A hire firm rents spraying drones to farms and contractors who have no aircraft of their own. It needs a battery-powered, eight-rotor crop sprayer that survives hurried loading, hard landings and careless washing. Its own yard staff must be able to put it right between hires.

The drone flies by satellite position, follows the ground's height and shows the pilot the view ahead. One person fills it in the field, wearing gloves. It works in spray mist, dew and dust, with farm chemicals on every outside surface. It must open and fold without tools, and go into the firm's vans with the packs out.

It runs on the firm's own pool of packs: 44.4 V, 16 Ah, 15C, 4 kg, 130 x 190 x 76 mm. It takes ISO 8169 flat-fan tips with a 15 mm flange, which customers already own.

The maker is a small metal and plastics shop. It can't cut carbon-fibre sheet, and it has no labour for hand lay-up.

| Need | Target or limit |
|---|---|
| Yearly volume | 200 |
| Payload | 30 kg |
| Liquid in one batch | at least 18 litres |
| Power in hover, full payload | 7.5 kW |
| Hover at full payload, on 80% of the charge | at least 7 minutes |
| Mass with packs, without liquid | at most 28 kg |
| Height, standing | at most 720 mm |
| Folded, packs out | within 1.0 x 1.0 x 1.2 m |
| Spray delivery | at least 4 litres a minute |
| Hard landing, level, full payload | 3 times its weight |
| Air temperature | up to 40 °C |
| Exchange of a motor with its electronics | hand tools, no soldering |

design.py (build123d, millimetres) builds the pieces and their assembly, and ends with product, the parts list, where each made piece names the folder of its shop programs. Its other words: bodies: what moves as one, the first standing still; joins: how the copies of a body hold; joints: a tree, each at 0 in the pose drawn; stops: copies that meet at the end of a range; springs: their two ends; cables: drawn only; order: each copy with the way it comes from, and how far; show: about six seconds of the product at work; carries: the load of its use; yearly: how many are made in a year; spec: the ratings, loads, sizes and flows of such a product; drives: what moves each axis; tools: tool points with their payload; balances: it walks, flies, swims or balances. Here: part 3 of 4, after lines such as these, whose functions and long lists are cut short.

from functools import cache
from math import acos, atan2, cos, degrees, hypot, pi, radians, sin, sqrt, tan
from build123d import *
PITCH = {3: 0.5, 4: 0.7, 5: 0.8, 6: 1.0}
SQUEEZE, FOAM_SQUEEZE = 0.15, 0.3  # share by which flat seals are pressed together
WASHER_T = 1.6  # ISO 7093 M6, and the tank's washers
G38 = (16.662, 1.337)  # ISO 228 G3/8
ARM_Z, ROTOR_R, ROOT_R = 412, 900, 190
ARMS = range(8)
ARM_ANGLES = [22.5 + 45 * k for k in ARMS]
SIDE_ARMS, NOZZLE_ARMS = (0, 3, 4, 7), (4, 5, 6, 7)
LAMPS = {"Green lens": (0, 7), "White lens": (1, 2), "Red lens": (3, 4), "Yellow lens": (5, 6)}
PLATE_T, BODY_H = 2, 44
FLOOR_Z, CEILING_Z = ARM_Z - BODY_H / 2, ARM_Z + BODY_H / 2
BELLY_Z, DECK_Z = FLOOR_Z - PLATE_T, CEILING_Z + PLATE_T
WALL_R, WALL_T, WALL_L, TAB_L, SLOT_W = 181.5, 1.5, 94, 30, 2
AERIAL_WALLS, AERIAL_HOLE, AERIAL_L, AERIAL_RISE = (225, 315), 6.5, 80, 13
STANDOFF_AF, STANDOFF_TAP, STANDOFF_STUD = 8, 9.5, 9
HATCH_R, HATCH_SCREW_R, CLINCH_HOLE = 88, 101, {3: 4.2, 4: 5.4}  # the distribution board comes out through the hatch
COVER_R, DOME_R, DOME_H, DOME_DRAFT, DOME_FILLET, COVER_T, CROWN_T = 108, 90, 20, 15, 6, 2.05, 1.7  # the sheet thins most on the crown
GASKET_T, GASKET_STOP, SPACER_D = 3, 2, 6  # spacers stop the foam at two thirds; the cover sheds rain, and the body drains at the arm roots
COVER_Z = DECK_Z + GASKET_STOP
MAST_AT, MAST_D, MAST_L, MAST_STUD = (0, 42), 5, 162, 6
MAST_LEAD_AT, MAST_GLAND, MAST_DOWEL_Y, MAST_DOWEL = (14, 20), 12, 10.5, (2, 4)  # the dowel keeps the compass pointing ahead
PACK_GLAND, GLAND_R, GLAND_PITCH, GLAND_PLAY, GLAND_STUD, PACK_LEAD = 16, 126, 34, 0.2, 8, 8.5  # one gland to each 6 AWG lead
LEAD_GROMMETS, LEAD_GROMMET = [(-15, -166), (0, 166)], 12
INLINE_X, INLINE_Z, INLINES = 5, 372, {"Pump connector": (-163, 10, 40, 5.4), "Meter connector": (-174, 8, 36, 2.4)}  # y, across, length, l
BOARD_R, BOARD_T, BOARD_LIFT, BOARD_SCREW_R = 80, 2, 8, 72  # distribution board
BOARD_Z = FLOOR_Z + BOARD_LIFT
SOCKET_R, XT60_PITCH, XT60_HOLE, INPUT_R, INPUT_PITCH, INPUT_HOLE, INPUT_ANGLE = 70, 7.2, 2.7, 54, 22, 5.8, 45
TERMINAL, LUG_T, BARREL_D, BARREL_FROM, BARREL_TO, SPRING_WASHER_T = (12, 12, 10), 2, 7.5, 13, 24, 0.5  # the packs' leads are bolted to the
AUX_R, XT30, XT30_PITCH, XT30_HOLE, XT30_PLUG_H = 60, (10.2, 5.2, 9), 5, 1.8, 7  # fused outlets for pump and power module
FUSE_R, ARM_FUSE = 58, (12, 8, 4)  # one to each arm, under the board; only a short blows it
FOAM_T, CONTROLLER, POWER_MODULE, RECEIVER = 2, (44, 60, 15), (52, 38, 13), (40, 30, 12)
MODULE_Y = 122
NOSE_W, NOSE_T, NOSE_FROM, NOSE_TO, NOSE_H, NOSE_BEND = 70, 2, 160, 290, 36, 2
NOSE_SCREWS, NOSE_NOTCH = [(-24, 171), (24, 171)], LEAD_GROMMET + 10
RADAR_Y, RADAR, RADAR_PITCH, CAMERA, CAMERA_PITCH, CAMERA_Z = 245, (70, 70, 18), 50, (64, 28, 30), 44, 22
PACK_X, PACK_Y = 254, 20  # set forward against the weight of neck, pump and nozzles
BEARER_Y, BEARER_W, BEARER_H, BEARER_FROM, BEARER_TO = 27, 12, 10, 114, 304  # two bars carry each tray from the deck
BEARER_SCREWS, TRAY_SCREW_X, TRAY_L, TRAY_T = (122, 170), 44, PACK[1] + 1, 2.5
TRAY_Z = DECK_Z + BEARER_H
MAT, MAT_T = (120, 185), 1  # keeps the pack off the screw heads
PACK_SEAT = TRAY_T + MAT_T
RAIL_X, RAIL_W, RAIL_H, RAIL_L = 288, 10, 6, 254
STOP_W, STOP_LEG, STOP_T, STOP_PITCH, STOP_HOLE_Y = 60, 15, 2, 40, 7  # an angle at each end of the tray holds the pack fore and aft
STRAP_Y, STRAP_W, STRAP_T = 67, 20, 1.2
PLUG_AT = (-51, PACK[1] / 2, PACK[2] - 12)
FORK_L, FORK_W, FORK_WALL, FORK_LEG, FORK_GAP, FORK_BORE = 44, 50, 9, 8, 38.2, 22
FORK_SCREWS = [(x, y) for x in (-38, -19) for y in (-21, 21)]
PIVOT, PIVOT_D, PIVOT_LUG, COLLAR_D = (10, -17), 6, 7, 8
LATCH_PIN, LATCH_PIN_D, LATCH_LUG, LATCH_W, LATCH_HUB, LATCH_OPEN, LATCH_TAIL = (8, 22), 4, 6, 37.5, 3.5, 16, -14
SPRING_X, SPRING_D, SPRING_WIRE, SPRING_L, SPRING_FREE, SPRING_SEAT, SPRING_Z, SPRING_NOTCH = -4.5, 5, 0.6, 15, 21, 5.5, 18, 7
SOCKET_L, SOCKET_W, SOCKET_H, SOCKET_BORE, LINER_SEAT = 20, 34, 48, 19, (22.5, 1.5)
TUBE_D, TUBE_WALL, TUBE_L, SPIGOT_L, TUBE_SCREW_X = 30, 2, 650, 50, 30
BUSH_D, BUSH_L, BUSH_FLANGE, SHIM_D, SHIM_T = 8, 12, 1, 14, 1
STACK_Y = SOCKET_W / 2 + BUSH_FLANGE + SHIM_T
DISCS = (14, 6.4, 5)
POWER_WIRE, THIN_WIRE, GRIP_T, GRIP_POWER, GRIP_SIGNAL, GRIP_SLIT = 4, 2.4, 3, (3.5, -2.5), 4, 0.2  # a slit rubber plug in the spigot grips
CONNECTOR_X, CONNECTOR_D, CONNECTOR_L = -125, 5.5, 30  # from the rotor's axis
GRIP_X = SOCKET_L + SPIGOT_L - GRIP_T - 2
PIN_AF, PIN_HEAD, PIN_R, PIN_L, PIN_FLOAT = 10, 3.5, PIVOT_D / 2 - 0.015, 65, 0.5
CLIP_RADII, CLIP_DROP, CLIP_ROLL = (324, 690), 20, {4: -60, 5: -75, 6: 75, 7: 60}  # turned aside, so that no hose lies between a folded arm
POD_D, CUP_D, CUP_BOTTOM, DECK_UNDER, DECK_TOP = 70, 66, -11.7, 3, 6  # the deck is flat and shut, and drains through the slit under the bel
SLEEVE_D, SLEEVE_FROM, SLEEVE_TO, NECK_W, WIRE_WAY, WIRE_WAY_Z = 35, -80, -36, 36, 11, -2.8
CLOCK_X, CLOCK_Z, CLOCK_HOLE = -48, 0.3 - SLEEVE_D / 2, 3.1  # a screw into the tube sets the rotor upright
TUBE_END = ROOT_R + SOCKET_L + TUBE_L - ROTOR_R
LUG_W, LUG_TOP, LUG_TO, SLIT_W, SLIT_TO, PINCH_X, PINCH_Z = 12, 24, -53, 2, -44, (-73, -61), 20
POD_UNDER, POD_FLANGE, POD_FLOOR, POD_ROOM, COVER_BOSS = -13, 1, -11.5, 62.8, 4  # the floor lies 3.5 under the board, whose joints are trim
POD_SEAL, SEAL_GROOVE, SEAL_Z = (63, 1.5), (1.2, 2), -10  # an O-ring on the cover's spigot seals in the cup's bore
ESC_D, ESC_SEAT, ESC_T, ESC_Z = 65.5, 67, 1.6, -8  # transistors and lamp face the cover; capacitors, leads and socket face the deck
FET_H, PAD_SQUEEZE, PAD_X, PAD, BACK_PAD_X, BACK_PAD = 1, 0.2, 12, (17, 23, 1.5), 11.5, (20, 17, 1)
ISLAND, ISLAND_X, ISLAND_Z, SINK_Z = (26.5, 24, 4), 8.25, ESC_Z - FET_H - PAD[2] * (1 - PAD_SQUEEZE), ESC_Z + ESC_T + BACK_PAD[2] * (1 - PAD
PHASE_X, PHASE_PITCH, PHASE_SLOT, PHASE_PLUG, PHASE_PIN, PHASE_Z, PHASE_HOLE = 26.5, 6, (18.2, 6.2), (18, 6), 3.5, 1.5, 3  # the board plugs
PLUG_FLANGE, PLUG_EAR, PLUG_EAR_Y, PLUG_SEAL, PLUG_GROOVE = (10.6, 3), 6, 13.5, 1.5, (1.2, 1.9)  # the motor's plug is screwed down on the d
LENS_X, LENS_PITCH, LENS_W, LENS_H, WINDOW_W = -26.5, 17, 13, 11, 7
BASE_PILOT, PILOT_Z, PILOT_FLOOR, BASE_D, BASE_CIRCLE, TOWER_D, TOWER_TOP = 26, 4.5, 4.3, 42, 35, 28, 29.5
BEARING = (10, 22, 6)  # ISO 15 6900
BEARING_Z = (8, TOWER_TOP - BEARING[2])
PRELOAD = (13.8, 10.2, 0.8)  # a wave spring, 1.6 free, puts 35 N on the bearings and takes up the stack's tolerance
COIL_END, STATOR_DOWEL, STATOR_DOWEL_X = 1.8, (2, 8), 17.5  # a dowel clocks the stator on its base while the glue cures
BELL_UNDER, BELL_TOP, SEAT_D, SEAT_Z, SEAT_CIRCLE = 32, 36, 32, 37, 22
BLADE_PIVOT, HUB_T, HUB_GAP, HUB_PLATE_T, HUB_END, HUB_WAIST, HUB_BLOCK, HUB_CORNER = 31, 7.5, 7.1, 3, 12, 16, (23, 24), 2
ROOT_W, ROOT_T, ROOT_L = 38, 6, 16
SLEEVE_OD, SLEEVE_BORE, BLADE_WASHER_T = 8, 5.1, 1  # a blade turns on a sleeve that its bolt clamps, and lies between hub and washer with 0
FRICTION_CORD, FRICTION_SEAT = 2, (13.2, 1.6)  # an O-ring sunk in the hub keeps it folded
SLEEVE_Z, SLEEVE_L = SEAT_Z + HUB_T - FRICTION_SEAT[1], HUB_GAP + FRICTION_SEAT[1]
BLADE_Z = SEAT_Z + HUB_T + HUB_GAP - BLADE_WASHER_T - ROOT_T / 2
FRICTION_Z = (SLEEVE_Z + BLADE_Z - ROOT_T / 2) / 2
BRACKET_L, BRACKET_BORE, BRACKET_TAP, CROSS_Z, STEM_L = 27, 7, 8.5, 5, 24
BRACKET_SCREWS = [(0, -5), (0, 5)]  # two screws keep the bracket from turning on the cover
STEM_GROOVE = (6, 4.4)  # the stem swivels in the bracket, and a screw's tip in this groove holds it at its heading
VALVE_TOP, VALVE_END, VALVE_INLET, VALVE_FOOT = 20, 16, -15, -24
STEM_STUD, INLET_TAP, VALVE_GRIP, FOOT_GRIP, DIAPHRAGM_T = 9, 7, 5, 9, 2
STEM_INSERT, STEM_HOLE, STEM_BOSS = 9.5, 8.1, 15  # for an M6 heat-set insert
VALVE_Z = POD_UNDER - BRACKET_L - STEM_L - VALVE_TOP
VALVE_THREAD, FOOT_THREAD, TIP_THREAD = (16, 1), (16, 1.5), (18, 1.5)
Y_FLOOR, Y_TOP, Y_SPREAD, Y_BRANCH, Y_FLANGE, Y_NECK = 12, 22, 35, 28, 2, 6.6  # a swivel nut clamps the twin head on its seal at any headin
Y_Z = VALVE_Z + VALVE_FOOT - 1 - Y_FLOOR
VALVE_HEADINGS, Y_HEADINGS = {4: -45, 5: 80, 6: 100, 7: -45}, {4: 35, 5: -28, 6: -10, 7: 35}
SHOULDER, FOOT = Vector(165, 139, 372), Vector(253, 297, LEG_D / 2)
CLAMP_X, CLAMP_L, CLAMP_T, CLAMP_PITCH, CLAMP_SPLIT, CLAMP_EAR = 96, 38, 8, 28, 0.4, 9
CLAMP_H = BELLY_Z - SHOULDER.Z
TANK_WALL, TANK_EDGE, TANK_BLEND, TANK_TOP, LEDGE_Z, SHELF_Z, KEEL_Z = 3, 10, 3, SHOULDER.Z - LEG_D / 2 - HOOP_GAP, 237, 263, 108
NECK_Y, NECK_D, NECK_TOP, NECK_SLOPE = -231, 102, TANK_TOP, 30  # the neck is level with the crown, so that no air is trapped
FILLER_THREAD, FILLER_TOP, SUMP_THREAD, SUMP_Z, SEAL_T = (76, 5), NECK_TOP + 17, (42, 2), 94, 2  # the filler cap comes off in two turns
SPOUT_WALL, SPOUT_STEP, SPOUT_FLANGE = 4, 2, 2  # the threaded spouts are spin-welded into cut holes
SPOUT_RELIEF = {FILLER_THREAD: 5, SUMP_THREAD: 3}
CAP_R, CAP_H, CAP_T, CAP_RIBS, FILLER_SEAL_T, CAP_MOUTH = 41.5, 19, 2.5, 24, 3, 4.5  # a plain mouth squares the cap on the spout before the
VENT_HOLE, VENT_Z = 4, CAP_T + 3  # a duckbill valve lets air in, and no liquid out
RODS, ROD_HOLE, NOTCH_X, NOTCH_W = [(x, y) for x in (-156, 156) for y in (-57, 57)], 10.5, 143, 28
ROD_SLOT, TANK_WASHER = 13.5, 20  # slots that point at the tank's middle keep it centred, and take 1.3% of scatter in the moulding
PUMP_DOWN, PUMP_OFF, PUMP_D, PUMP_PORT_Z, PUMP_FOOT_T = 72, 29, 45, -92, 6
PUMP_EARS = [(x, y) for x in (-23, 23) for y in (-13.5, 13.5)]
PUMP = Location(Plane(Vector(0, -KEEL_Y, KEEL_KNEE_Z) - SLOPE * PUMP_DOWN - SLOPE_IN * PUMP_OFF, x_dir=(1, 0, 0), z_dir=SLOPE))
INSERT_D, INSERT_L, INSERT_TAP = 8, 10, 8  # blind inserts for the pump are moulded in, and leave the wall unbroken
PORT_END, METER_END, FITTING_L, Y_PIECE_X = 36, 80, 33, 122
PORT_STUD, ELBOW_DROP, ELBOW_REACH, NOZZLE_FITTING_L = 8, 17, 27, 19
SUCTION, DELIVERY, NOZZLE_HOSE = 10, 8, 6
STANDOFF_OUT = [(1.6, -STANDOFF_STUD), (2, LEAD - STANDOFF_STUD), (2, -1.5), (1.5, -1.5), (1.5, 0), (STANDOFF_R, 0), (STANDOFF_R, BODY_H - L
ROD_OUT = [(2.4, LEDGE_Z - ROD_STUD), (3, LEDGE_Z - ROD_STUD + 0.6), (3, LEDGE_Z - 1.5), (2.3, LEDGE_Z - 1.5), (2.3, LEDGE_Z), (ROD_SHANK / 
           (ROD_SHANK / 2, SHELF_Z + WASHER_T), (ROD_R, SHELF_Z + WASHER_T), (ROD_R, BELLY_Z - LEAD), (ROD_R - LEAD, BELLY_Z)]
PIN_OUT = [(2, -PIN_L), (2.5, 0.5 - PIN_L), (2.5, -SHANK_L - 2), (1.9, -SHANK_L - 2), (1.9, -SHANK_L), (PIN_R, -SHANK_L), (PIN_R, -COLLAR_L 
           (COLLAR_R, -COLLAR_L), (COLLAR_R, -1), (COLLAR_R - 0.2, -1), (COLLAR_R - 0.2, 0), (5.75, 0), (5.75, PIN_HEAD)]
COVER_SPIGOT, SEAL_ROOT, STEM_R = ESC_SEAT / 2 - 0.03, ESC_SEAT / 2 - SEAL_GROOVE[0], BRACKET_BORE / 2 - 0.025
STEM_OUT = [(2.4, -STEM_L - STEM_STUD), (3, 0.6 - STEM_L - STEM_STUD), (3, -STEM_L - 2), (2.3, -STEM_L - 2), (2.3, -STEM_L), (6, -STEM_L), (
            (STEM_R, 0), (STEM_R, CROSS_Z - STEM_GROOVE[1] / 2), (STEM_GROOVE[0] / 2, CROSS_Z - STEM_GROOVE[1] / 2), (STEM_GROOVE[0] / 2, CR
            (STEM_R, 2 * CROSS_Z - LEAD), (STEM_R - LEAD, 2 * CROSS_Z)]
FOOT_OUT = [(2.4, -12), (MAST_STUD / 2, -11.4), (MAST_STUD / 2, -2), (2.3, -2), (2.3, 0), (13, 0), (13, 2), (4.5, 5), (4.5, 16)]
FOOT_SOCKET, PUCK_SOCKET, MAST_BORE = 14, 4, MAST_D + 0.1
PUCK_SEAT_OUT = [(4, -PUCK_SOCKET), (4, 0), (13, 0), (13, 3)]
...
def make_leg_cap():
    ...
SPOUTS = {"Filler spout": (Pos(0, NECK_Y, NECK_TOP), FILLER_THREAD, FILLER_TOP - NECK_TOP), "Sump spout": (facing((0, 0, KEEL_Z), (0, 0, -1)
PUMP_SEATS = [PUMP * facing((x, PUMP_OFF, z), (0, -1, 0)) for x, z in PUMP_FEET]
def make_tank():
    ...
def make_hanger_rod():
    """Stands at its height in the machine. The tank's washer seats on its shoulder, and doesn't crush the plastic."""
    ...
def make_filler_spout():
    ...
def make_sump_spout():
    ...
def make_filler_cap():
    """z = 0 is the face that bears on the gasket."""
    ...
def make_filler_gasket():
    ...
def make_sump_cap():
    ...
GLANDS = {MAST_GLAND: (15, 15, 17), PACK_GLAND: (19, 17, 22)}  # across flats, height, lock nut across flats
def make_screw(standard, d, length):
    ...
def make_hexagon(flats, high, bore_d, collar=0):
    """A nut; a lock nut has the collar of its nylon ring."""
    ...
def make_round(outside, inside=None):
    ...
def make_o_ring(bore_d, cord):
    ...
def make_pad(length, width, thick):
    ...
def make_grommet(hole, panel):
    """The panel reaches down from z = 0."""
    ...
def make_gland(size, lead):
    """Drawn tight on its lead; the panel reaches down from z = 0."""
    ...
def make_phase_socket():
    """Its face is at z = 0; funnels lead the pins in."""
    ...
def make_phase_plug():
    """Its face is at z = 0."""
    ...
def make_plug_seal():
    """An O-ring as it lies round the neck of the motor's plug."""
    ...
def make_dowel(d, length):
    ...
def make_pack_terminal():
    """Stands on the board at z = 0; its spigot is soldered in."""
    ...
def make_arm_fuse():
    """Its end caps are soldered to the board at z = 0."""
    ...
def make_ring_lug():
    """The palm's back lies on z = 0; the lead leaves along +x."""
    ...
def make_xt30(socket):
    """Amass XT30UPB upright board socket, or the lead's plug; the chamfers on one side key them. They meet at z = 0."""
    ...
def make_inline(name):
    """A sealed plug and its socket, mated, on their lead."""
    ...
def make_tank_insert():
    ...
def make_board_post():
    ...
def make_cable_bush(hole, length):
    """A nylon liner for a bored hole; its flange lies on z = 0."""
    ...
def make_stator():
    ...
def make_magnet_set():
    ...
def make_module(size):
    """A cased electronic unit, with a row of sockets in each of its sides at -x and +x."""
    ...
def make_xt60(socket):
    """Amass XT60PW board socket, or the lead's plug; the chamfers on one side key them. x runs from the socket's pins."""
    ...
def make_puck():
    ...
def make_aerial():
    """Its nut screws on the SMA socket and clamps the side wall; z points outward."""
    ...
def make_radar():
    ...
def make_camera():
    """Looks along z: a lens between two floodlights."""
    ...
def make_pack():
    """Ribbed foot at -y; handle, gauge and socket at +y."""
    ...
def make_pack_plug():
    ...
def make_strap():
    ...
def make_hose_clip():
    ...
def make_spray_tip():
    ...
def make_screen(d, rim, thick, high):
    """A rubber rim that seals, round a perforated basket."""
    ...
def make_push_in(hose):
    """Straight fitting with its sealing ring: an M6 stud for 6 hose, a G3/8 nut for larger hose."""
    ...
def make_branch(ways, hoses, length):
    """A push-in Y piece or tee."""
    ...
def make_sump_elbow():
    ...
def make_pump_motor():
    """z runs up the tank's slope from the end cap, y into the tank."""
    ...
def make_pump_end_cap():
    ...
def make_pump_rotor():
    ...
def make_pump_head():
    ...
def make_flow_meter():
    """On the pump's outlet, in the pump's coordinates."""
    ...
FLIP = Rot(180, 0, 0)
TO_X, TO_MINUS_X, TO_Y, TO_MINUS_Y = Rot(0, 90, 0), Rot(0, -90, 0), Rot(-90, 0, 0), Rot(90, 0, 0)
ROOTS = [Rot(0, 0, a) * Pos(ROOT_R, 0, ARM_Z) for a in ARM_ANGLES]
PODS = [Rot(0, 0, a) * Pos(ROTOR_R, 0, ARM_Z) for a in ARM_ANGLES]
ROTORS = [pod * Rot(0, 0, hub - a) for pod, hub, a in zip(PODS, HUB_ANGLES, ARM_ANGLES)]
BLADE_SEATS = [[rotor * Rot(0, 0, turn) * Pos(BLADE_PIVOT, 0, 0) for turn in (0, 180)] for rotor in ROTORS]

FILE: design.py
VALVES = {k: PODS[k] * Pos(0, 0, VALVE_Z) * Rot(0, 0, VALVE_HEADINGS[k] - ARM_ANGLES[k]) for k in NOZZLE_ARMS}
STEMS = {k: VALVES[k] * Pos(0, 0, VALVE_TOP + STEM_L) for k in NOZZLE_ARMS}
Y_HEADS = {k: PODS[k] * Pos(0, 0, Y_Z) * Rot(0, 0, Y_HEADINGS[k] - ARM_ANGLES[k]) for k in NOZZLE_ARMS}
TIPS = {k: [Y_HEADS[k] * Rot(0, 180 - side * Y_SPREAD, 0) * Pos(0, 0, Y_BRANCH) for side in (-1, 1)] for k in NOZZLE_ARMS}

CLIPS = {k: [ROOTS[k] * Pos(r - ROOT_R, 0, 0) * Rot(CLIP_ROLL[k], 0, 0) for r in CLIP_RADII] for k in NOZZLE_ARMS}
WALLS = {a: Rot(0, 0, a) * Pos(WALL_R - WALL_T / 2, 0, ARM_Z) * Rot(90, 90, 0) for a in range(0, 360, 45)}
TRAYS = [Pos(side * PACK_X, PACK_Y, TRAY_Z) for side in (1, -1)]
BAYS = [tray * Rot(0, 0, turn) for tray, turn in zip(TRAYS, (0, 180))]
PLUGS = [tray * Pos(0, 0, PACK_SEAT) * Pos(PLUG_AT) for tray in BAYS]
CLAMPS = [Pos(sx * CLAMP_X, sy * SHOULDER.Y, SHOULDER.Z) for sx in (-1, 1) for sy in (-1, 1)]
SOCKETS = [Rot(0, 0, a) * Pos(SOCKET_R, 0, BOARD_Z + BOARD_T) for a in ARM_ANGLES]
TERMINALS = [Rot(0, 0, INPUT_ANGLE + turn) * Pos(INPUT_R, side * INPUT_PITCH / 2, BOARD_Z + BOARD_T) for turn in (0, 180) for side in (1, -1)]
LUGS = [terminal * Pos(0, 0, TERMINAL[2] + LUG_T) for terminal in TERMINALS]
OUTLETS = [Pos(0, side * AUX_R, BOARD_Z + BOARD_T + XT30[2]) for side in (-1, 1)]
BRACKETS = {k: PODS[k] * Pos(0, 0, POD_UNDER) for k in NOZZLE_ARMS}
CONTROLLER_AT = Pos(0, 0, BOARD_Z + BOARD_T + FOAM_T)
MODULES = [Pos(0, side * MODULE_Y, FLOOR_Z + FOAM_T) for side in (1, -1)]
MAST = Pos(*MAST_AT, COVER_Z + DOME_H + CROWN_T)
MAST_LEAD = Pos(*MAST_LEAD_AT, COVER_Z + DOME_H + CROWN_T)
MAST_TOP = MAST * Pos(0, 0, FOOT_OUT[-1][1] - FOOT_SOCKET + MAST_L)
NOSE = Pos(0, 0, BELLY_Z)
PORTS = PUMP * Pos(0, 0, PUMP_PORT_Z)
ELBOW = Pos(0, 0, SUMP_Z - SEAL_T + SUMP_CAP_OUT[0][1]) * Rot(0, 0, 195)
Y_PIECE, Y_PIECE_WAYS, BRANCH_L = PORTS * Pos(Y_PIECE_X + 16, 0, 0), [(-1, 0, 0), (1, 0, 0), (0.7, 0, 0.7)], 17
TEES, TEE_WAYS = [Pos(side * 172, -112, 318) * Rot(0, 0, side * 20) for side in (1, -1)], [(0, 0, -1), (0, -1, 0), (0, 0, 1)]
HUB_TOP = SEAT_Z + HUB_T + HUB_GAP + HUB_PLATE_T
FILLER_CAP = Pos(0, NECK_Y, FILLER_TOP + FILLER_SEAL_T * (1 - FOAM_SQUEEZE))

if __name__ == "__main__":
    fork, socket, latch, latch_spring, hinge_pin, bush, tube = make_fork(), make_socket(), make_latch(), make_latch_spring(), make_hinge_pin(), make_hinge_bush(), make_arm_tube()
    mount, pod_cover, nozzle_cover, controller, lens = make_motor_mount(), make_pod_cover(), make_nozzle_cover(), make_speed_controller(), make_lens()
    base, shaft, bell, ring, hub, hub_plate, stator, magnets = make_motor_base(), make_motor_shaft(), make_bell(), make_flux_ring(), make_hub(), make_hub_plate(), make_stator(), make_magnet_set()
    blade_ccw, blade_cw = make_blade_ccw(), make_blade_cw()
    bracket, stem, valve, y_head, tip_cap, valve_cap, valve_spring = make_nozzle_bracket(), make_nozzle_stem(), make_valve_body(), make_y_head(), make_tip_cap(), make_valve_cap(), make_valve_spring()
    wall, aerial_wall, standoff, tray, rail, hoop, skid = make_side_wall(), make_aerial_wall(), make_standoff(), make_tray(), make_tray_rail(), make_hoop(), make_skid()
    saddle, leg_cap = make_leg_saddle(), make_leg_cap()
    m3x5, m3x6, m3x8, m3x10, m3x12, m3x14 = [make_screw("ISO7380", 3, length) for length in (5, 6, 8, 10, 12, 14)]
    m4x6, m4x8, m4x10, m4x12, m4x16, m6x10 = [make_screw("ISO7380", d, length) for d, length in ((4, 6), (4, 8), (4, 10), (4, 12), (4, 16), (6, 10))]
    cap_m3x12, cap_m3x22, cap_m4x16, cap_m5x18, cap_m6x16 = [make_screw("ISO4762", d, length) for d, length in ((3, 12), (3, 22), (4, 16), (5, 18), (6, 16))]
    sunk_m3x10, sunk_m3x12, sunk_m4x8 = [make_screw("ISO10642", d, length) for d, length in ((3, 10), (3, 12), (4, 8))]
    nut3, nut4, nut5, nut6 = make_hexagon(5.5, 2.4, 3, 1.6), make_hexagon(7, 3.2, 4, 1.8), make_hexagon(8, 4.7, 5, 1.5), make_hexagon(10, 5.2, 6, 1.8)
    inner_ring, outer_ring = sleeve(13.8, BEARING[0], BEARING[2]), sleeve(BEARING[1], 14.4, BEARING[2])
    shaft_washer, hinge_washer, large_washer = sleeve(12, 4.3, 1), sleeve(10, 5.3, 1), sleeve(18, 6.4, WASHER_T)
    tank_washer, shelf_washer, terminal_washer = sleeve(TANK_WASHER, 6.4, WASHER_T), sleeve(TANK_WASHER, 9.4, WASHER_T), sleeve(12, 6.4, SPRING_WASHER_T)
    hinge_shim, hinge_spring, wave_spring, pod_seal = sleeve(SHIM_D, 6.1, SHIM_T), sleeve(*DISCS), sleeve(*PRELOAD), make_o_ring(2 * SEAL_ROOT, POD_SEAL[1])
    pivot_sleeve, blade_bush, friction_ring, blade_washer = make_pivot_sleeve(), make_blade_bush(), make_o_ring(SLEEVE_OD, FRICTION_CORD), sleeve(2 * HUB_END, 8.4, BLADE_WASHER_T)
    dowel, stator_dowel, plug_seal, swivel_nut = make_dowel(LATCH_PIN_D, FORK_W), make_dowel(*STATOR_DOWEL), make_plug_seal(), make_swivel_nut()
    terminal, lug, xt30_socket, xt30_plug, back_pad = make_pack_terminal(), make_ring_lug(), make_xt30(True), make_xt30(False), make_pad(*BACK_PAD)
    rod, board_post, bearer, pack_stop, insert = make_hanger_rod(), make_board_post(), make_tray_bearer(), make_pack_stop(), make_tank_insert()
    cover_spacer, arm_fuse = sleeve(SPACER_D, 3.2, GASKET_STOP), make_arm_fuse()
    rail_pad = make_round([(4.2, RAIL_H + ARM_Z + TUBE_D / 2 - DECK_Z), (5, 0)])
    clinch3, clinch4 = [make_round([(CLINCH_HOLE[d] / 2, -0.9), (CLINCH_HOLE[d] / 2, 0), (r, 0), (r, high)], [(d / 2, -0.9), (d / 2, high)]) for d, r, high in ((3, 3.15, 1.5), (4, 3.95, 2))]
    vent = make_round([(0.4, -10), (VENT_HOLE / 2 + 0.1, -6), (VENT_HOLE / 2 + 0.1, 0), (3.5, 0), (3.5, 1)], [(0, -10), (0, -9.5), (1.3, -6), (1.3, 1)])
    stem_insert = make_round([(STEM_HOLE / 2 + 0.04, -STEM_INSERT), (STEM_HOLE / 2 + 0.04, 0)], [(3, -STEM_INSERT), (3, 0)])  # its knurl melts in further
    fork_bush, socket_bush = make_cable_bush(FORK_BORE, FORK_WALL - 1), make_cable_bush(SOCKET_BORE, 8)
    phase_socket, phase_plug = make_phase_socket(), make_phase_plug()
    power_connector, signal_connector = sleeve(CONNECTOR_D, POWER_WIRE, CONNECTOR_L), sleeve(CONNECTOR_D, THIN_WIRE, CONNECTOR_L)
    sma = make_round([(1.5, -9), (1.5, -2), (4.5, -2), (4.5, 0), (3.175, 0), (3.175, WALL_T + 7)])
    diaphragm = make_round([(7.4, 0), (7.4, DIAPHRAGM_T * (1 + SQUEEZE)), (5.9, DIAPHRAGM_T * (1 + SQUEEZE)), (5.6, 0.6), (3.8, 0.6), (3.5, DIAPHRAGM_T), (2.7, DIAPHRAGM_T), (2.4, DIAPHRAGM_T + 3)])
    pack, plug, strap, clip, aerial, tip, tip_gasket = make_pack(), make_pack_plug(), make_strap(), make_hose_clip(), make_aerial(), make_spray_tip(), sleeve(16, 8, 1.2)
    xt60_socket, xt60_plug, thermal_pad, screen = make_xt60(True), make_xt60(False), make_pad(*PAD), make_screen(15.8, 3.4, 1.3, 9)
    nozzle_fitting, tee = make_push_in(NOZZLE_HOSE), make_branch(TEE_WAYS, [NOZZLE_HOSE] * 3, BRANCH_L)
    pack_gland, gland_nut, lead_grommet = make_gland(PACK_GLAND, PACK_LEAD), make_hexagon(GLANDS[PACK_GLAND][2], 5, PACK_GLAND), make_grommet(LEAD_GROMMET, PLATE_T)
    module_foam, mat, wire_grip, wire_seal = make_pad(*RECEIVER[:2], FOAM_T), make_pad(*MAT, MAT_T), make_wire_grip(), make_wire_seal()
    assembly = Compound(children=[
        Pos(0, 0, BELLY_Z) * make_lower_plate(),  # Lower plate-1
        Pos(0, 0, CEILING_Z) * make_upper_plate(),  # Upper plate-1
        *[place * wall for a, place in WALLS.items() if a not in AERIAL_WALLS],  # Side wall
        *[WALLS[a] * aerial_wall for a in AERIAL_WALLS],  # Aerial wall
        *[WALLS[a] * sma for a in AERIAL_WALLS],  # Aerial socket
        *[WALLS[a] * Pos(0, 0, WALL_T) * aerial for a in AERIAL_WALLS],  # Aerial
        *[Pos(x, y, FLOOR_Z) * standoff for x, y in STANDOFFS],  # Standoff
        *[Pos(x, y, BELLY_Z) * FLIP * m4x10 for x, y in round_the_body(FORK_SCREWS)],  # Lower plate screw
        *[Pos(x, y, DECK_Z) * m4x10 for x, y in round_the_body(FORK_SCREWS) + STANDOFFS],  # Upper plate screw
        *[Pos(x, y, DECK_Z) * pack_gland for x, y in PACK_GLANDS],  # Pack gland
        *[Pos(x, y, CEILING_Z) * FLIP * gland_nut for x, y in PACK_GLANDS],  # Pack gland nut
        *[Pos(x, y, FLOOR_Z) * lead_grommet for x, y in LEAD_GROMMETS],  # Lead grommet
        *[Pos(x, y, FLOOR_Z) * board_post for x, y in BOARD_SCREWS],  # Board post
        *[Pos(x, y, BELLY_Z) * FLIP * m3x5 for x, y in BOARD_SCREWS],  # Post screw
        *[Pos(x, y, BOARD_Z + BOARD_T) * m3x6 for x, y in BOARD_SCREWS],  # Board screw
        Pos(0, 0, BOARD_Z) * make_power_board(),  # Power board-1
        *[place * xt60_socket for place in SOCKETS],  # Arm power socket
        *[place * xt60_plug for place in SOCKETS],  # Arm power plug
        *[Rot(0, 0, a) * Pos(FUSE_R, 0, BOARD_Z) * FLIP * arm_fuse for a in ARM_ANGLES],  # Arm fuse
        *[place * terminal for place in TERMINALS],  # Pack terminal
        *[place * FLIP * lug for place in LUGS],  # Pack lug
        *[place * terminal_washer for place in LUGS],  # Terminal washer
        *[place * Pos(0, 0, SPRING_WASHER_T) * m6x10 for place in LUGS],  # Terminal screw
        *[place * xt30_socket for place in OUTLETS],  # Outlet socket
        *[place * xt30_plug for place in OUTLETS],  # Outlet plug
        Pos(INLINE_X, INLINES["Pump connector"][0], INLINE_Z) * TO_X * make_inline("Pump connector"),  # Pump connector-1
        Pos(INLINE_X, INLINES["Meter connector"][0], INLINE_Z) * TO_X * make_inline("Meter connector"),  # Meter connector-1
        CONTROLLER_AT * Pos(0, 0, -FOAM_T) * make_pad(*CONTROLLER[:2], FOAM_T),  # Controller foam-1
        CONTROLLER_AT * make_module(CONTROLLER),  # Flight controller-1
        *[place * Pos(0, 0, -FOAM_T) * module_foam for place in MODULES],  # Module foam
        MODULES[0] * make_module(POWER_MODULE),  # Power module-1
        MODULES[1] * make_module(RECEIVER),  # Receiver-1
        *[Pos(x, y, CEILING_Z) * FLIP * clinch3 for x, y in HATCH_SCREWS],  # Press nut
        *[Pos(x, y, CEILING_Z) * FLIP * clinch4 for x, y in DECK_SCREWS],  # Bearer press nut
        Pos(0, 0, DECK_Z) * make_cover_gasket(),  # Cover gasket-1
        *[Pos(x, y, DECK_Z) * cover_spacer for x, y in HATCH_SCREWS],  # Cover spacer
        Pos(0, 0, COVER_Z) * make_cover(),  # Cover-1
        *[Pos(x, y, COVER_Z + COVER_T) * m3x10 for x, y in HATCH_SCREWS],  # Cover screw
        MAST_LEAD * make_gland(MAST_GLAND, 3),  # Mast gland-1
        MAST_LEAD * Pos(0, 0, -CROWN_T) * FLIP * make_hexagon(GLANDS[MAST_GLAND][2], 5, MAST_GLAND),  # Mast gland nut-1
        MAST * make_mast_foot(),  # Mast foot-1
        MAST * Pos(0, MAST_DOWEL_Y, -CROWN_T) * make_dowel(*MAST_DOWEL),  # Mast dowel-1
        MAST * Pos(0, 0, -CROWN_T) * FLIP * large_washer,  # Mast washer-1
        MAST * Pos(0, 0, -CROWN_T - WASHER_T) * FLIP * nut6,  # Mast nut-1
        MAST_TOP * Pos(0, 0, -MAST_L) * make_mast(),  # Mast-1
        MAST_TOP * make_puck_seat(),  # Puck seat-1
        MAST_TOP * Pos(0, 0, PUCK_SEAT_OUT[-1][1]) * make_puck(),  # Satellite receiver-1
        NOSE * make_nose_bracket(),  # Nose bracket-1
        *[NOSE * Pos(x, y, -NOSE_T) * FLIP * m4x12 for x, y in NOSE_SCREWS],  # Nose screw
        *[Pos(x, y, FLOOR_Z) * nut4 for x, y in NOSE_SCREWS],  # Nose nut
        NOSE * Pos(0, RADAR_Y, -NOSE_T) * make_radar(),  # Terrain radar-1
        *[NOSE * Pos(x, y, 0) * m3x8 for x, y in RADAR_SCREWS],  # Radar screw
        NOSE * Pos(0, NOSE_TO, CAMERA_Z) * TO_Y * make_camera(),  # Camera-1
        *[NOSE * Pos(side * CAMERA_PITCH / 2, NOSE_TO - NOSE_T, CAMERA_Z) * TO_MINUS_Y * m3x8 for side in (-1, 1)],  # Camera screw
        *[place * tray for place in TRAYS],  # Tray
        *[Pos(0, y, DECK_Z) * Rot(0, 0, turn) * bearer for turn in (0, 180) for y in (-BEARER_Y, BEARER_Y)],  # Tray bearer
        *[Pos(x, y, TRAY_Z) * m4x16 for x, y in DECK_SCREWS],  # Bearer screw
        *[place * Pos(x, y, TRAY_T) * sunk_m3x12 for place in TRAYS for x, y in TRAY_SCREWS],  # Tray screw
        *[place * Rot(0, 0, turn) * Pos(0, -TRAY_L / 2 - STOP_T, -STOP_T) * pack_stop for place in TRAYS for turn in (180, 0)],  # Pack stop
        *[place * Pos(x, y, TRAY_T) * sunk_m3x12 for place in TRAYS for x, y in STOP_SCREWS],  # Stop screw
        *[place * Pos(x, y, -STOP_T) * FLIP * nut3 for place in TRAYS for x, y in STOP_SCREWS],  # Stop nut
        *[Pos(side * RAIL_X, 0, DECK_Z) * rail for side in (1, -1)],  # Tray rail
        *[Pos(side * RAIL_X, y, DECK_Z - RAIL_H) * FLIP * m3x14 for side in (1, -1) for y in (-BEARER_Y, BEARER_Y)],  # Rail screw
        *[Pos(side * RAIL_X, end * RAIL_X * tan(radians(ARM_ANGLES[0])), DECK_Z - RAIL_H) * rail_pad for side in (1, -1) for end in (1, -1)],  # Rail pad
        *[place * Pos(0, 0, TRAY_T) * mat for place in TRAYS],  # Pack mat
        *[place * Pos(0, 0, PACK_SEAT) * pack for place in BAYS],  # Pack
        *[place * plug for place in PLUGS],  # Pack plug
        *[place * Pos(0, side * STRAP_Y, 0) * strap for place in TRAYS for side in (-1, 1)],  # Strap
        *[Rot(0, 0, turn) * hoop for turn in (0, 180)],  # Hoop
        *[Rot(0, 0, turn) * skid for turn in (0, 180)],  # Skid
        *[place * saddle for place in CLAMPS],  # Leg saddle
        *[place * leg_cap for place in CLAMPS],  # Leg cap
        *[Pos(x, y, SHOULDER.Z - CLAMP_EAR) * FLIP * cap_m4x16 for x, y in STANDOFFS],  # Leg screw
        make_tank(),  # Tank-1
        SPOUTS["Filler spout"][0] * make_filler_spout(),  # Filler spout-1
        SPOUTS["Sump spout"][0] * make_sump_spout(),  # Sump spout-1
        *[Pos(x, y, 0) * rod for x, y in RODS],  # Hanger rod
        *[Pos(x, y, FLOOR_Z) * large_washer for x, y in RODS],  # Rod washer
        *[Pos(x, y, FLOOR_Z + WASHER_T) * cap_m6x16 for x, y in RODS],  # Rod screw
        *[Pos(x, y, SHELF_Z) * shelf_washer for x, y in RODS],  # Shelf washer
        *[Pos(x, y, LEDGE_Z) * FLIP * tank_washer for x, y in RODS],  # Tank washer
        *[Pos(x, y, LEDGE_Z - WASHER_T) * FLIP * nut6 for x, y in RODS],  # Tank nut
        Pos(0, NECK_Y, FILLER_TOP) * make_filler_gasket(),  # Filler gasket-1
        FILLER_CAP * make_filler_cap(),  # Filler cap-1
        FILLER_CAP * Pos(0, 0, VENT_Z) * vent,  # Vent valve-1
        Pos(0, 0, SUMP_Z - SEAL_T) * make_screen(SUMP_THREAD[0] - 2.4, 4, SEAL_T * (1 + SQUEEZE), 30),  # Strainer-1
        Pos(0, 0, SUMP_Z - SEAL_T) * make_sump_cap(),  # Sump cap-1
        ELBOW * make_sump_elbow(),  # Sump elbow-1
        *[place * insert for place in PUMP_SEATS],  # Tank insert
        *[place * Pos(0, 0, PUMP_FOOT_T) * m4x12 for place in PUMP_SEATS],  # Pump screw
        PUMP * make_pump_motor(),  # Pump motor-1
        PUMP * make_pump_end_cap(),  # Pump end cap-1
        PUMP * make_pump_rotor(),  # Pump rotor-1
        PUMP * make_pump_head(),  # Pump head-1
        *[PUMP * Pos(x, y, -74) * FLIP * m4x10 for x, y in PUMP_EARS],  # Pump head screw
        PORTS * make_flow_meter(),  # Flow meter-1
        PORTS * Pos(PORT_STUD - PORT_END, 0, 0) * TO_MINUS_X * make_push_in(SUCTION),  # Inlet fitting-1
        PORTS * Pos(METER_END - PORT_STUD, 0, 0) * TO_X * make_push_in(DELIVERY),  # Outlet fitting-1
        Y_PIECE * make_branch(Y_PIECE_WAYS, (DELIVERY, NOZZLE_HOSE, NOZZLE_HOSE), BRANCH_L),  # Y piece-1
        *[place * tee for place in TEES],  # Tee
        *[root * fork for root in ROOTS],  # Fork
        *[root * Pos(-FORK_WALL, 0, 0) * TO_MINUS_X * fork_bush for root in ROOTS],  # Fork cable bush
        *[root * Pos(PIVOT[0], FORK_W / 2 + PIN_FLOAT, PIVOT[1]) * TO_Y * hinge_pin for root in ROOTS],  # Hinge pin
        *[root * Pos(PIVOT[0], side * (STACK_Y - SHIM_T), PIVOT[1]) * turn * hinge_shim for root in ROOTS for side, turn in ((1, TO_Y), (-1, TO_MINUS_Y))],  # Hinge shim
        *[root * Pos(PIVOT[0], -FORK_W / 2, PIVOT[1]) * TO_MINUS_Y * hinge_spring for root in ROOTS],  # Hinge spring
        *[root * Pos(PIVOT[0], -FORK_W / 2 - DISCS[2], PIVOT[1]) * TO_MINUS_Y * hinge_washer for root in ROOTS],  # Hinge washer
        *[root * Pos(PIVOT[0], -FORK_W / 2 - DISCS[2] - 1, PIVOT[1]) * TO_MINUS_Y * nut5 for root in ROOTS],  # Hinge nut
        *[root * latch for root in ROOTS],  # Latch
        *[root * Pos(LATCH_PIN[0], -FORK_W / 2, LATCH_PIN[1]) * TO_Y * dowel for root in ROOTS],  # Latch pin
        *[root * Pos(SPRING_X, 0, SPRING_Z) * latch_spring for root in ROOTS],  # Latch spring
        *[root * socket for root in ROOTS],  # Socket
        *[root * Pos(PIVOT[0], side * SOCKET_W / 2, PIVOT[1]) * turn * bush for root in ROOTS for side, turn in ((1, TO_Y), (-1, TO_MINUS_Y))],  # Hinge bush
        *[root * Pos(LINER_SEAT[1], 0, 0) * TO_MINUS_X * socket_bush for root in ROOTS],  # Socket cable bush
        *[root * Pos(GRIP_X, 0, 0) * Rot(90, 90, 0) * wire_grip for root in ROOTS],  # Wire grip
        *[root * Pos(SOCKET_L, 0, 0) * tube for root in ROOTS],  # Arm tube
        *[root * Pos(SOCKET_L + TUBE_SCREW_X, 0, TUBE_D / 2) * m3x5 for root in ROOTS],  # Tube screw
        *[place * clip for k in NOZZLE_ARMS for place in CLIPS[k]],  # Hose clip
        *[pod * mount for pod in PODS],  # Motor mount
        *[pod * Pos(x, -LUG_W / 2, PINCH_Z) * TO_MINUS_Y * cap_m3x12 for pod in PODS for x in PINCH_X],  # Pinch screw
        *[pod * Pos(CLOCK_X, 0, CLOCK_Z) * FLIP * m3x5 for pod in PODS],  # Mount screw
        *[pod * Pos(CONNECTOR_X, side * GRIP_POWER[0], GRIP_POWER[1]) * TO_X * power_connector for pod in PODS for side in (1, -1)],  # Pod power connector
        *[pod * Pos(CONNECTOR_X, 0, GRIP_SIGNAL) * TO_X * signal_connector for pod in PODS],  # Pod signal connector
        *[pod * Pos(TUBE_END, 0, WIRE_WAY_Z) * Rot(90, 90, 0) * wire_seal for pod in PODS],  # Wire seal
        *[pod * Pos(PHASE_X, 0, DECK_TOP - PLUG_GROOVE[0] / 2) * plug_seal for pod in PODS],  # Plug seal
        *[pod * Pos(x, y, DECK_UNDER) * FLIP * m3x6 for pod in PODS for x, y in PLUG_SCREWS],  # Plug screw
        *[pod * Pos(0, 0, ESC_Z + ESC_T) * FLIP * controller for pod in PODS],  # Speed controller
        *[pod * Pos(PHASE_X, 0, PHASE_Z) * phase_socket for pod in PODS],  # Phase socket
        *[pod * Pos(PHASE_X, 0, PHASE_Z) * phase_plug for pod in PODS],  # Phase plug
        *[pod * Pos(PAD_X, 0, ISLAND_Z) * thermal_pad for pod in PODS],  # Thermal pad
        *[pod * Pos(BACK_PAD_X, 0, SINK_Z) * FLIP * back_pad for pod in PODS],  # Back thermal pad
        *[pod * Pos(0, 0, SEAL_Z) * pod_seal for pod in PODS],  # Pod seal
        *[PODS[k] * pod_cover for k in ARMS if k not in NOZZLE_ARMS],  # Pod cover
        *[PODS[k] * nozzle_cover for k in NOZZLE_ARMS],  # Nozzle cover

        *[pod * Pos(x, y, POD_UNDER) * FLIP * m3x12 for pod in PODS for x, y in POD_SCREWS],  # Pod screw
        *[PODS[k] * Pos(LENS_X, 0, POD_UNDER) * lens for k in LAMPS["Green lens"]],  # Green lens
        *[PODS[k] * Pos(LENS_X, 0, POD_UNDER) * lens for k in LAMPS["White lens"]],  # White lens
        *[PODS[k] * Pos(LENS_X, 0, POD_UNDER) * lens for k in LAMPS["Red lens"]],  # Red lens
        *[PODS[k] * Pos(LENS_X, 0, POD_UNDER) * lens for k in LAMPS["Yellow lens"]],  # Yellow lens
        *[pod * base for pod in PODS],  # Motor base
        *[pod * Pos(x, y, DECK_UNDER) * FLIP * sunk_m4x8 for pod in PODS for x, y in BASE_SCREWS],  # Base screw
        *[pod * stator for pod in PODS],  # Stator
        *[pod * Pos(STATOR_DOWEL_X, 0, DECK_TOP) * stator_dowel for pod in PODS],  # Stator dowel
        *[pod * Pos(0, 0, z) * outer_ring for pod in PODS for z in BEARING_Z],  # Bearing outer ring
        *[rotor * Pos(0, 0, z) * inner_ring for rotor in ROTORS for z in BEARING_Z],  # Bearing inner ring
        *[rotor * Pos(0, 0, TOWER_TOP) * wave_spring for rotor in ROTORS],  # Bearing spring
        *[rotor * shaft for rotor in ROTORS],  # Motor shaft
        *[rotor * bell for rotor in ROTORS],  # Bell
        *[rotor * ring for rotor in ROTORS],  # Flux ring
        *[rotor * magnets for rotor in ROTORS],  # Magnet set
        *[rotor * Pos(0, 0, BEARING_Z[0]) * FLIP * shaft_washer for rotor in ROTORS],  # Shaft washer
        *[rotor * Pos(0, 0, BEARING_Z[0] - 1) * FLIP * m4x8 for rotor in ROTORS],  # Shaft screw
        *[rotor * Pos(0, 0, SEAT_Z) * hub for rotor in ROTORS],  # Hub
        *[rotor * Pos(0, 0, HUB_TOP - HUB_PLATE_T) * hub_plate for rotor in ROTORS],  # Hub plate
        *[rotor * Pos(x, y, HUB_TOP) * cap_m3x22 for rotor in ROTORS for x, y in SEAT_SCREWS],  # Hub screw
        *[seat * Pos(0, 0, HUB_TOP) * cap_m5x18 for seats in BLADE_SEATS for seat in seats],  # Blade bolt
        *[seat * Pos(0, 0, SLEEVE_Z) * pivot_sleeve for seats in BLADE_SEATS for seat in seats],  # Pivot sleeve
        *[seat * Pos(0, 0, FRICTION_Z) * friction_ring for seats in BLADE_SEATS for seat in seats],  # Friction ring
        *[seat * Pos(0, 0, BLADE_Z + ROOT_T / 2) * blade_washer for seats in BLADE_SEATS for seat in seats],  # Blade washer
        *[seat * Pos(0, 0, BLADE_Z) * blade_bush for seats in BLADE_SEATS for seat in seats],  # Blade bush
        *[seat * Pos(0, 0, BLADE_Z) * blade_ccw for seats in BLADE_SEATS[::2] for seat in seats],  # Blade CCW
        *[seat * Pos(0, 0, BLADE_Z) * blade_cw for seats in BLADE_SEATS[1::2] for seat in seats],  # Blade CW
        *[place * bracket for place in BRACKETS.values()],  # Nozzle bracket
        *[PODS[k] * Pos(x, y, ISLAND_Z) * sunk_m3x10 for k in NOZZLE_ARMS for x, y in BRACKET_SCREWS],  # Bracket screw
        *[place * Pos(STEM_GROOVE[0] / 2 + 6, 0, CROSS_Z - BRACKET_L) * TO_X * m4x6 for place in BRACKETS.values()],  # Stem screw
        *[place * stem for place in STEMS.values()],  # Nozzle stem
        *[place * valve for place in VALVES.values()],  # Valve body
        *[place * Pos(0, 0, VALVE_TOP) * stem_insert for place in VALVES.values()],  # Stem insert
        *[place * Pos(VALVE_INLET, 0, 0) * TO_MINUS_X * nozzle_fitting for place in VALVES.values()],  # Nozzle fitting
        *[place * Pos(VALVE_END, 0, 0) * TO_X * diaphragm for place in VALVES.values()],  # Diaphragm
        *[place * Pos(VALVE_END + DIAPHRAGM_T, 0, 0) * TO_X * valve_spring for place in VALVES.values()],  # Valve spring
        *[place * Pos(VALVE_END + DIAPHRAGM_T, 0, 0) * TO_X * valve_cap for place in VALVES.values()],  # Valve cap
        *[place * Pos(0, 0, Y_FLOOR) * screen for place in Y_HEADS.values()],  # Nozzle screen
        *[place * y_head for place in Y_HEADS.values()],  # Y head
        *[place * swivel_nut for place in Y_HEADS.values()],  # Swivel nut
        *[place * tip_gasket for places in TIPS.values() for place in places],  # Tip gasket
        *[place * Pos(0, 0, 1) * tip for places in TIPS.values() for place in places],  # Spray tip
        *[place * Pos(0, 0, 3) * tip_cap for places in TIPS.values() for place in places],  # Tip cap
    ])


# ================================================================ the product
def of(name, k, each=1):
    """The copies of a piece at its k-th place."""
    return [f"{name}-{k * each + i + 1}" for i in range(each)]


def one(name, k):
    return f"{name}-{k + 1}"


def at(place, x=0, y=0, z=0):
    return [round(v, 3) for v in (place * Pos(x, y, z)).position]


def way(place, x=0, y=0, z=0):
    return [round(v, 6) for v in ((place * Pos(x, y, z)).position - place.position).normalized()]


def made(name, material, finish, **more):
    return {name: {"folder": name.lower().replace(" ", "_"), "material": material, "finish": finish, **more}}


def bought(name, sold_as, finish=None, material=None, grams=None, **more):
    given = {"finish": finish, "material": material, "grams": grams}
    return {name: {"bought": sold_as, **{key: value for key, value in given.items() if value}, **more}}


def thread(male, size, start, end):
    ends = [list(p) if isinstance(p, tuple) else [0, 0, p] for p in (start, end)]
    return {"male": male, "d": size[0], "pitch": size[1], "from": ends[0], "to": ends[1]}


def put(copies, source=(0, 0, 1), travel=40):
    return {"put": [copies] if isinstance(copies, str) else copies, "from": list(source), "travel": travel}


def first(*copies):
    return {"put": list(copies)}


def lens_of(k):
    return next(one(name, arms.index(k)) for name, arms in LAMPS.items() if k in arms)


def cover_of(k):
    return one("Nozzle cover", NOZZLE_ARMS.index(k)) if k in NOZZLE_ARMS else one("Pod cover", k)


def blades_of(k):
    return of("Blade CW" if k % 2 else "Blade CCW", k // 2, 2)


def nozzle_of(k):
    if k not in NOZZLE_ARMS:
        return []
    n = NOZZLE_ARMS.index(k)
    single = ("Nozzle bracket", "Swivel nut", "Stem screw", "Nozzle stem", "Valve body", "Stem insert", "Nozzle fitting", "Diaphragm", "Valve spring", "Valve cap", "Nozzle screen", "Y head")
    return [one(name, n) for name in single] + [copy for name in ("Bracket screw", "Tip gasket", "Spray tip", "Tip cap", "Hose clip") for copy in of(name, n, 2)]


CARBON, BLACK, SILVER, STEEL, NYLON, MILKY = "#17181b plastic", "#1c1c1f paint", "aluminium", "stainless steel", "black plastic", "#d9d7cf plastic"
ANODISED = "#1c1c1f anodised aluminium"
LAMINATE, AL7075, AL6061, ACETAL = "phenolic laminate", "aluminium 7075-T6", "aluminium 6061-T6", "acetal (POM)"
PUMP_UNIT = "DC motor 48 V 60 W with speed input, foot and eccentric, of a diaphragm pump"
MOTOR_UNIT = "frameless brushless outrunner motor 6218, 24 slots, 28 poles, 150 KV, 48 V 2400 W"
TWIN_UNIT = "twin nozzle adapter with captive swivel nut M16 x 1.5, two outlets M18 x 1.5 at 70 degrees, 10 bar"
M3, M4, M5, M6 = PITCH.items()
SMA, PACK_GRAMS = (6.35, 0.706), 4000
PIECES = [
    made("Lower plate", AL6061, ANODISED), made("Upper plate", AL6061, ANODISED), made("Side wall", AL6061, ANODISED), made("Aerial wall", AL6061, ANODISED),
    made("Standoff", AL7075, "#b3201c anodised aluminium", threads=[thread(True, M4, -STANDOFF_STUD, STANDOFF_OUT[2][1])]), made("Cover", "ASA", NYLON), made("Cover gasket", "foam", "black foam"),
    made("Mast foot", AL6061, ANODISED), made("Puck seat", AL6061, ANODISED), made("Power board", "FR4", NYLON),
    made("Nose bracket", "aluminium 5052-H32", ANODISED), made("Tray", AL6061, ANODISED), made("Tray rail", AL6061, ANODISED),
    made("Tray bearer", AL6061, ANODISED), made("Pack stop", "aluminium 6063-T6", ANODISED), made("Hanger rod", AL7075, SILVER, threads=[thread(True, M6, ROD_OUT[0][1], ROD_OUT[2][1])]),
    made("Hoop", AL6061, SILVER), made("Skid", AL6061, SILVER), made("Leg saddle", AL6061, ANODISED, threads=[thread(False, M4, (0, y, CLAMP_H), (0, y, CLAMP_SPLIT)) for y in (-CLAMP_PITCH / 2, CLAMP_PITCH / 2)]),
    made("Leg cap", AL6061, ANODISED),
    made("Tank", "HDPE", MILKY), *[made(name, "HDPE", MILKY, threads=[thread(True, size, length, SPOUT_FLANGE + SPOUT_RELIEF[size])]) for name, (_, size, length) in SPOUTS.items()],
    made("Filler cap", "PP", "#1668c4 plastic", threads=[thread(False, FILLER_THREAD, FILLER_CAP_IN[2][1], FILLER_CAP_IN[3][1])]), made("Filler gasket", "foam", "black foam"),  # closed-cell EPDM
    made("Sump cap", ACETAL, MILKY, threads=[thread(False, SUMP_THREAD, SUMP_CAP_IN[-1][1], SUMP_CAP_IN[-2][1]), thread(False, G38, SUMP_CAP_IN[0][1], 0)]),
    made("Fork", AL7075, SILVER), made("Socket", AL7075, "#e08a2e anodised aluminium"), made("Latch", "aluminium 6063-T6", SILVER), made("Latch spring", "stainless steel 304", STEEL),
    made("Hinge pin", "stainless steel 420", STEEL, threads=[thread(True, M5, -PIN_L, PIN_OUT[2][1])]), made("Hinge bush", LAMINATE, NYLON),
    made("Wire grip", "rubber EPDM", "black rubber"), made("Wire seal", "rubber EPDM", "black rubber"),
    made("Motor mount", AL7075, ANODISED), made("Pod cover", AL6061, ANODISED), made("Nozzle cover", AL6061, ANODISED), made("Speed controller", "FR4", "green plastic"),
    *[{name: {"folder": "lens", "material": "PC", "finish": colour}} for name, colour in zip(LAMPS, ("#35e0a0 plastic", "#f4f2ff plastic", "#f0606a plastic", "#f3ec9a plastic"))],
    made("Motor base", AL6061, ANODISED), made("Motor shaft", "stainless steel 420", STEEL), made("Bell", AL7075, ANODISED), made("Flux ring", "structural steel S355", BLACK),
    made("Hub", AL7075, ANODISED), made("Hub plate", AL7075, ANODISED), made("Pivot sleeve", "stainless steel 303", STEEL), made("Blade bush", "brass C360", "brass"),
    made("Blade CCW", "PA6-GF30", NYLON), made("Blade CW", "PA6-GF30", NYLON),
    made("Nozzle bracket", AL6061, ANODISED), made("Nozzle stem", AL6061, SILVER, threads=[thread(True, M6, STEM_OUT[0][1], STEM_OUT[2][1])]),
    made("Valve body", ACETAL, NYLON, threads=[thread(False, M6, (VALVE_INLET, 0, 0), (VALVE_INLET + INLET_TAP, 0, 0)),
                                               thread(True, VALVE_THREAD, (VALVE_END, 0, 0), (VALVE_END - VALVE_GRIP, 0, 0)), thread(True, FOOT_THREAD, VALVE_FOOT, VALVE_FOOT + FOOT_GRIP)]),
    made("Valve cap", ACETAL, "#128a6a plastic", threads=[thread(False, VALVE_THREAD, -7, -DIAPHRAGM_T)]), made("Valve spring", "stainless steel 304", STEEL),
    made("Tip cap", ACETAL, "#ecc62c plastic", threads=[thread(False, TIP_THREAD, -10, -3)]),
    *[bought(name, f"{size} stainless", STEEL) for size, names in {  # A2-70, against the spray
        "ISO7380 M3x5": ("Tube screw", "Mount screw", "Post screw"), "ISO7380 M3x6": ("Plug screw", "Board screw"), "ISO7380 M3x8": ("Radar screw", "Camera screw"), "ISO7380 M3x10": ("Cover screw",),
        "ISO7380 M3x14": ("Rail screw",), "ISO7380 M4x6": ("Stem screw",), "ISO7380 M4x8": ("Shaft screw",), "ISO7380 M4x10": ("Lower plate screw", "Upper plate screw", "Pump head screw"),
        "ISO7380 M4x12": ("Nose screw", "Pump screw"), "ISO7380 M4x16": ("Bearer screw",), "ISO7380 M6x10": ("Terminal screw",),
        "ISO4762 M3x12": ("Pinch screw",), "ISO4762 M3x22": ("Hub screw",), "ISO4762 M4x16": ("Leg screw",), "ISO4762 M5x18": ("Blade bolt",), "ISO4762 M6x16": ("Rod screw",),
        "ISO10642 M3x12": ("Tray screw", "Stop screw"), "ISO10642 M4x8": ("Base screw",), "ISO10642 M3x10": ("Bracket screw",),
        "ISO10511 M3": ("Stop nut",), "ISO10511 M4": ("Nose nut",), "ISO7040 M5": ("Hinge nut",), "ISO7040 M6": ("Mast nut",)}.items() for name in names],
    bought("Arm tube", f"roll-wrapped carbon-fibre tube {TUBE_D} x {TUBE_D - 2 * TUBE_WALL}, 3K twill over T700, cut to {TUBE_L}", CARBON, "carbon fibre", 177),  # its two screw holes are drilled in the bonding jig
    bought("Mast", f"pultruded carbon-fibre rod {MAST_D} mm, cut to {MAST_L}", CARBON, "carbon fibre", 5),
    bought("Hinge washer", "ISO7089 M5", STEEL), bought("Mast dowel", "ISO2338 2x4", STEEL), bought("Stator dowel", "ISO2338 2x8", STEEL), bought("Terminal washer", "DIN137 M6", STEEL),
    bought("Hinge shim", "ground shim washer 6.1 x 14 x 1, stainless", STEEL, "stainless steel 304", 1),
    bought("Hinge spring", "three conical spring washers DIN 6796 M6 in series, 14 x 6.4 x 1.5, stainless, 5.7 free, 5000 N at 5", STEEL, "stainless spring steel 301", 4.3),
    bought("Bearing spring", "wave spring washer 10.2 x 13.8, 1.6 free, 35 N at 0.8, stainless", STEEL, "stainless spring steel 301", 0.15),
    bought("Pod screw", "ISO7380 M3x12 stainless", "blackened steel"), bought("Tank nut", "ISO7040 M6 stainless", "blackened steel"),
    bought("Press nut", "CLINCH M3"), bought("Bearer press nut", "CLINCH M4"),
    bought("Friction ring", f"ORING {SLEEVE_OD}x{FRICTION_CORD}"), bought("Rail pad", "FOOT 10x3"),
    *[bought(name, f"O-ring {size} x {cord}, EPDM 70, stretched into its groove", "black rubber", "rubber EPDM", grams) for name, size, cord, grams in (("Pod seal", *POD_SEAL, 0.4), ("Plug seal", 13, PLUG_SEAL, 0.1))],
    bought("Stem insert", f"knurled brass heat-set insert M6 x {STEM_INSERT}, for a hole of {STEM_HOLE}", "brass", "brass", 2.2, threads=[thread(False, M6, 0, -STEM_INSERT)]),
    bought("Bearing inner ring", "BEARING 6900"), bought("Bearing outer ring", "BEARING 6900"),
    bought("Latch pin", f"hardened dowel pin 4 m6 x {FORK_W}, stainless, ISO 8734", STEEL, "stainless steel 420", 4.9), bought("Blade washer", "nylon washer M8, 8.4 x 24 x 1", MILKY, "PA6", 0.5),
    bought("Mast washer", "large washer ISO7093 M6, 18 x 1.6, nylon", MILKY, "PA6", 0.4),
    bought("Rod washer", "large washer ISO7093 M6, 18 x 1.6, stainless", STEEL, "stainless steel 304", 2.8), bought("Tank washer", "penny washer M6, 6.4 x 20 x 1.6, stainless", STEEL, "stainless steel 304", 3.6),
    bought("Shelf washer", "plain washer 9.4 x 20 x 1.6, stainless", STEEL, "stainless steel 304", 3.1),
    bought("Cover spacer", "aluminium round spacer M3 x 2, plain, outside 6", BLACK, "aluminium", 0.1),
    *[bought(f"{name} cable bush", f"push-in nylon cable bush for a hole of {hole} mm", NYLON, "PA6", grams) for name, hole, grams in (("Fork", FORK_BORE, 0.5), ("Socket", SOCKET_BORE, 0.4))],
    bought("Shaft washer", "large or penny washer ISO7093 M4, 12 x 1, stainless", STEEL, "stainless steel 304", 0.8),
    bought("Board post", "hexagon standoff M3 x 8, female-female, 5.5 across flats, brass", "brass", "brass", 1.4, threads=[thread(False, M3, 0, BOARD_LIFT)]),
    *[piece for name, size, leads, grams in (("Pack gland", PACK_GLAND, "4.5 to 10", 6.4), ("Mast gland", MAST_GLAND, "3 to 6.5", 3.5)) for piece in (
        bought(name, f"cable gland M{size} x 1.5, cable {leads} mm, nylon, IP68, with sealing ring", NYLON, "PA6", grams, threads=[thread(True, (size, 1.5), -GLAND_STUD, 0)]),
        bought(f"{name} nut", f"lock nut M{size} x 1.5 for a cable gland, nylon", NYLON, "PA6", size / 12, threads=[thread(False, (size, 1.5), 0, 5)]))],
    bought("Lead grommet", "rubber grommet for a 12 mm hole, 12 x 9, 2 mm panel", "black rubber", "rubber", 1),
    bought("Vent valve", "duckbill vent valve for a 4 mm hole, FKM, opens inward at 5 mbar", "black rubber", "rubber FKM", 0.2),
    bought("Phase plug", "three-pole panel plug with flange and two M3 inserts, 3.5 mm gold pins at 6 mm, 60 A", NYLON, "PA6", 4.5,
           threads=[thread(False, M3, (0, y, DECK_TOP - PHASE_Z), (0, y, DECK_TOP - PHASE_Z + PLUG_FLANGE[1])) for _, y in PLUG_SCREWS]),
    bought("Phase socket", "three-pole upright board socket, 3.5 mm gold contacts at 6 mm, 60 A", NYLON, "PA6", 3),
    bought("Pack terminal", "solder-in power terminal M6, 12 x 12 x 10, tinned brass, 250 A", "tin", "brass", 10, threads=[thread(False, M6, TERMINAL[2], 0.8)]),
    bought("Pack lug", "tubular ring lug 16 mm2, M6, tinned copper, with heat-shrink sleeve", "tin", "copper", 4.9),
    bought("Arm fuse", "surface-mount power fuse 80 A, 75 V DC, 12 x 8 x 4", "tin", "brass", 1.5),
    bought("Outlet socket", "Amass XT30UPB board socket, 15 A", "#e8b820 plastic", "PA6", 1), bought("Outlet plug", "Amass XT30U lead plug, 15 A", "#e8b820 plastic", "PA6", 1),
    bought("Pump connector", "three-pole keyed inline plug and socket, 10 mm round, IP67, 60 V 5 A", NYLON, "PA6", 5),
    bought("Meter connector", "three-pole keyed inline plug and socket, 8 mm round, IP67, 2 A", NYLON, "PA6", 3),
    bought("Pod power connector", "4 mm gold bullet plug and socket in their sleeve, 70 A; plus and minus face opposite ways", "red plastic", "PA6", 2.5),
    bought("Pod signal connector", "two-pole keyed inline plug and socket, 5.5 mm round, 2 A", NYLON, "PA6", 1),
    bought("Aerial socket", "SMA bulkhead socket with coaxial tail", "brass", "brass", 3, threads=[thread(True, SMA, WALL_T + 7, 0)]),
    bought("Aerial", "2.4 GHz whip aerial, SMA", NYLON, "TPE", 7, threads=[thread(False, SMA, 0, 8)]),
    bought("Arm power socket", "Amass XT60PW board socket, 60 A", "#e8b820 plastic", "PA6", 4), bought("Arm power plug", "Amass XT60 lead plug, 60 A", "#e8b820 plastic", "PA6", 3.5),
    bought("Controller foam", "double-sided damping foam pad 44 x 60 x 2", "dark grey foam", "foam", 1), bought("Module foam", "double-sided damping foam pad 40 x 30 x 2", "dark grey foam", "foam", 0.5),
    bought("Flight controller", "agricultural flight controller 5 V 5 W, gyros, accelerometers, barometer, 8 motor outputs, pump output, flow input, CAN port for the radar", BLACK, "aluminium", 87),
    bought("Power module", "power module 11 to 60 V in, 5 V 3 A and 12 V 3 A out, fused", BLACK, "aluminium", 41), bought("Receiver", "control, data and video link receiver 2.4 GHz with camera input, 5 V 3 W", NYLON, "ABS", 32),
    bought("Satellite receiver", "dual-system GNSS receiver with compass, 5 V 0.5 W", "white plastic", "ASA", 30),
    bought("Terrain radar", "terrain-following radar 24 GHz, 12 V 2 W", "grey plastic", "ASA", 90, threads=[thread(False, M3, (s * RADAR_PITCH / 2, 0, 0), (s * RADAR_PITCH / 2, 0, -8)) for s in (-1, 1)]),
    bought("Camera", "pilot's camera with two floodlights, 12 V 8 W", BLACK, "aluminium", 75, threads=[thread(False, M3, (s * CAMERA_PITCH / 2, 0, 0), (s * CAMERA_PITCH / 2, 0, 8)) for s in (-1, 1)]),
    bought("Pack", "lithium polymer battery pack 12S 44.4 V 16000 mAh 15C, 190 x 130 x 76 in a thin hard case, with protection board and thermistor", "#26262a plastic", "PC-ABS V0", PACK_GRAMS),
    bought("Pack plug", "QS10 anti-spark lead plug, 180 A, 300 A for 30 s", "#e8d060 plastic", "PA6", 30), bought("Strap", "hook-and-loop battery strap 20 mm with buckle", "black fabric", "fabric", 9),
    bought("Pack mat", "self-adhesive non-slip mat 120 x 185 x 1, silicone", "black rubber", "silicone", 25),
    bought("Strainer", "sump strainer 50 mesh with EPDM sealing rim", "black rubber", "rubber EPDM", 8),
    bought("Sump elbow", "push-in elbow G3/8, 10 mm tube, swivelling, with sealing ring, 10 bar", NYLON, "PBT-GF30", 20, threads=[thread(True, G38, PORT_STUD, 0)]),
    bought("Tank insert", "closed-end insert M4 for rotational moulding, 8 x 10, knurled and grooved, stainless", STEEL, "stainless steel 304", 3, threads=[thread(False, M4, 0, -INSERT_TAP)]),
    bought("Pump motor", PUMP_UNIT, "#10131c paint", "steel", 160, threads=[thread(False, M4, (x, y, -69), (x, y, -64)) for x, y in PUMP_EARS]),
    bought("Pump end cap", "pump end cap, pressed steel, with bearing", "zinc steel", "steel", 18), bought("Pump rotor", PUMP_UNIT, "copper", "steel", 120),
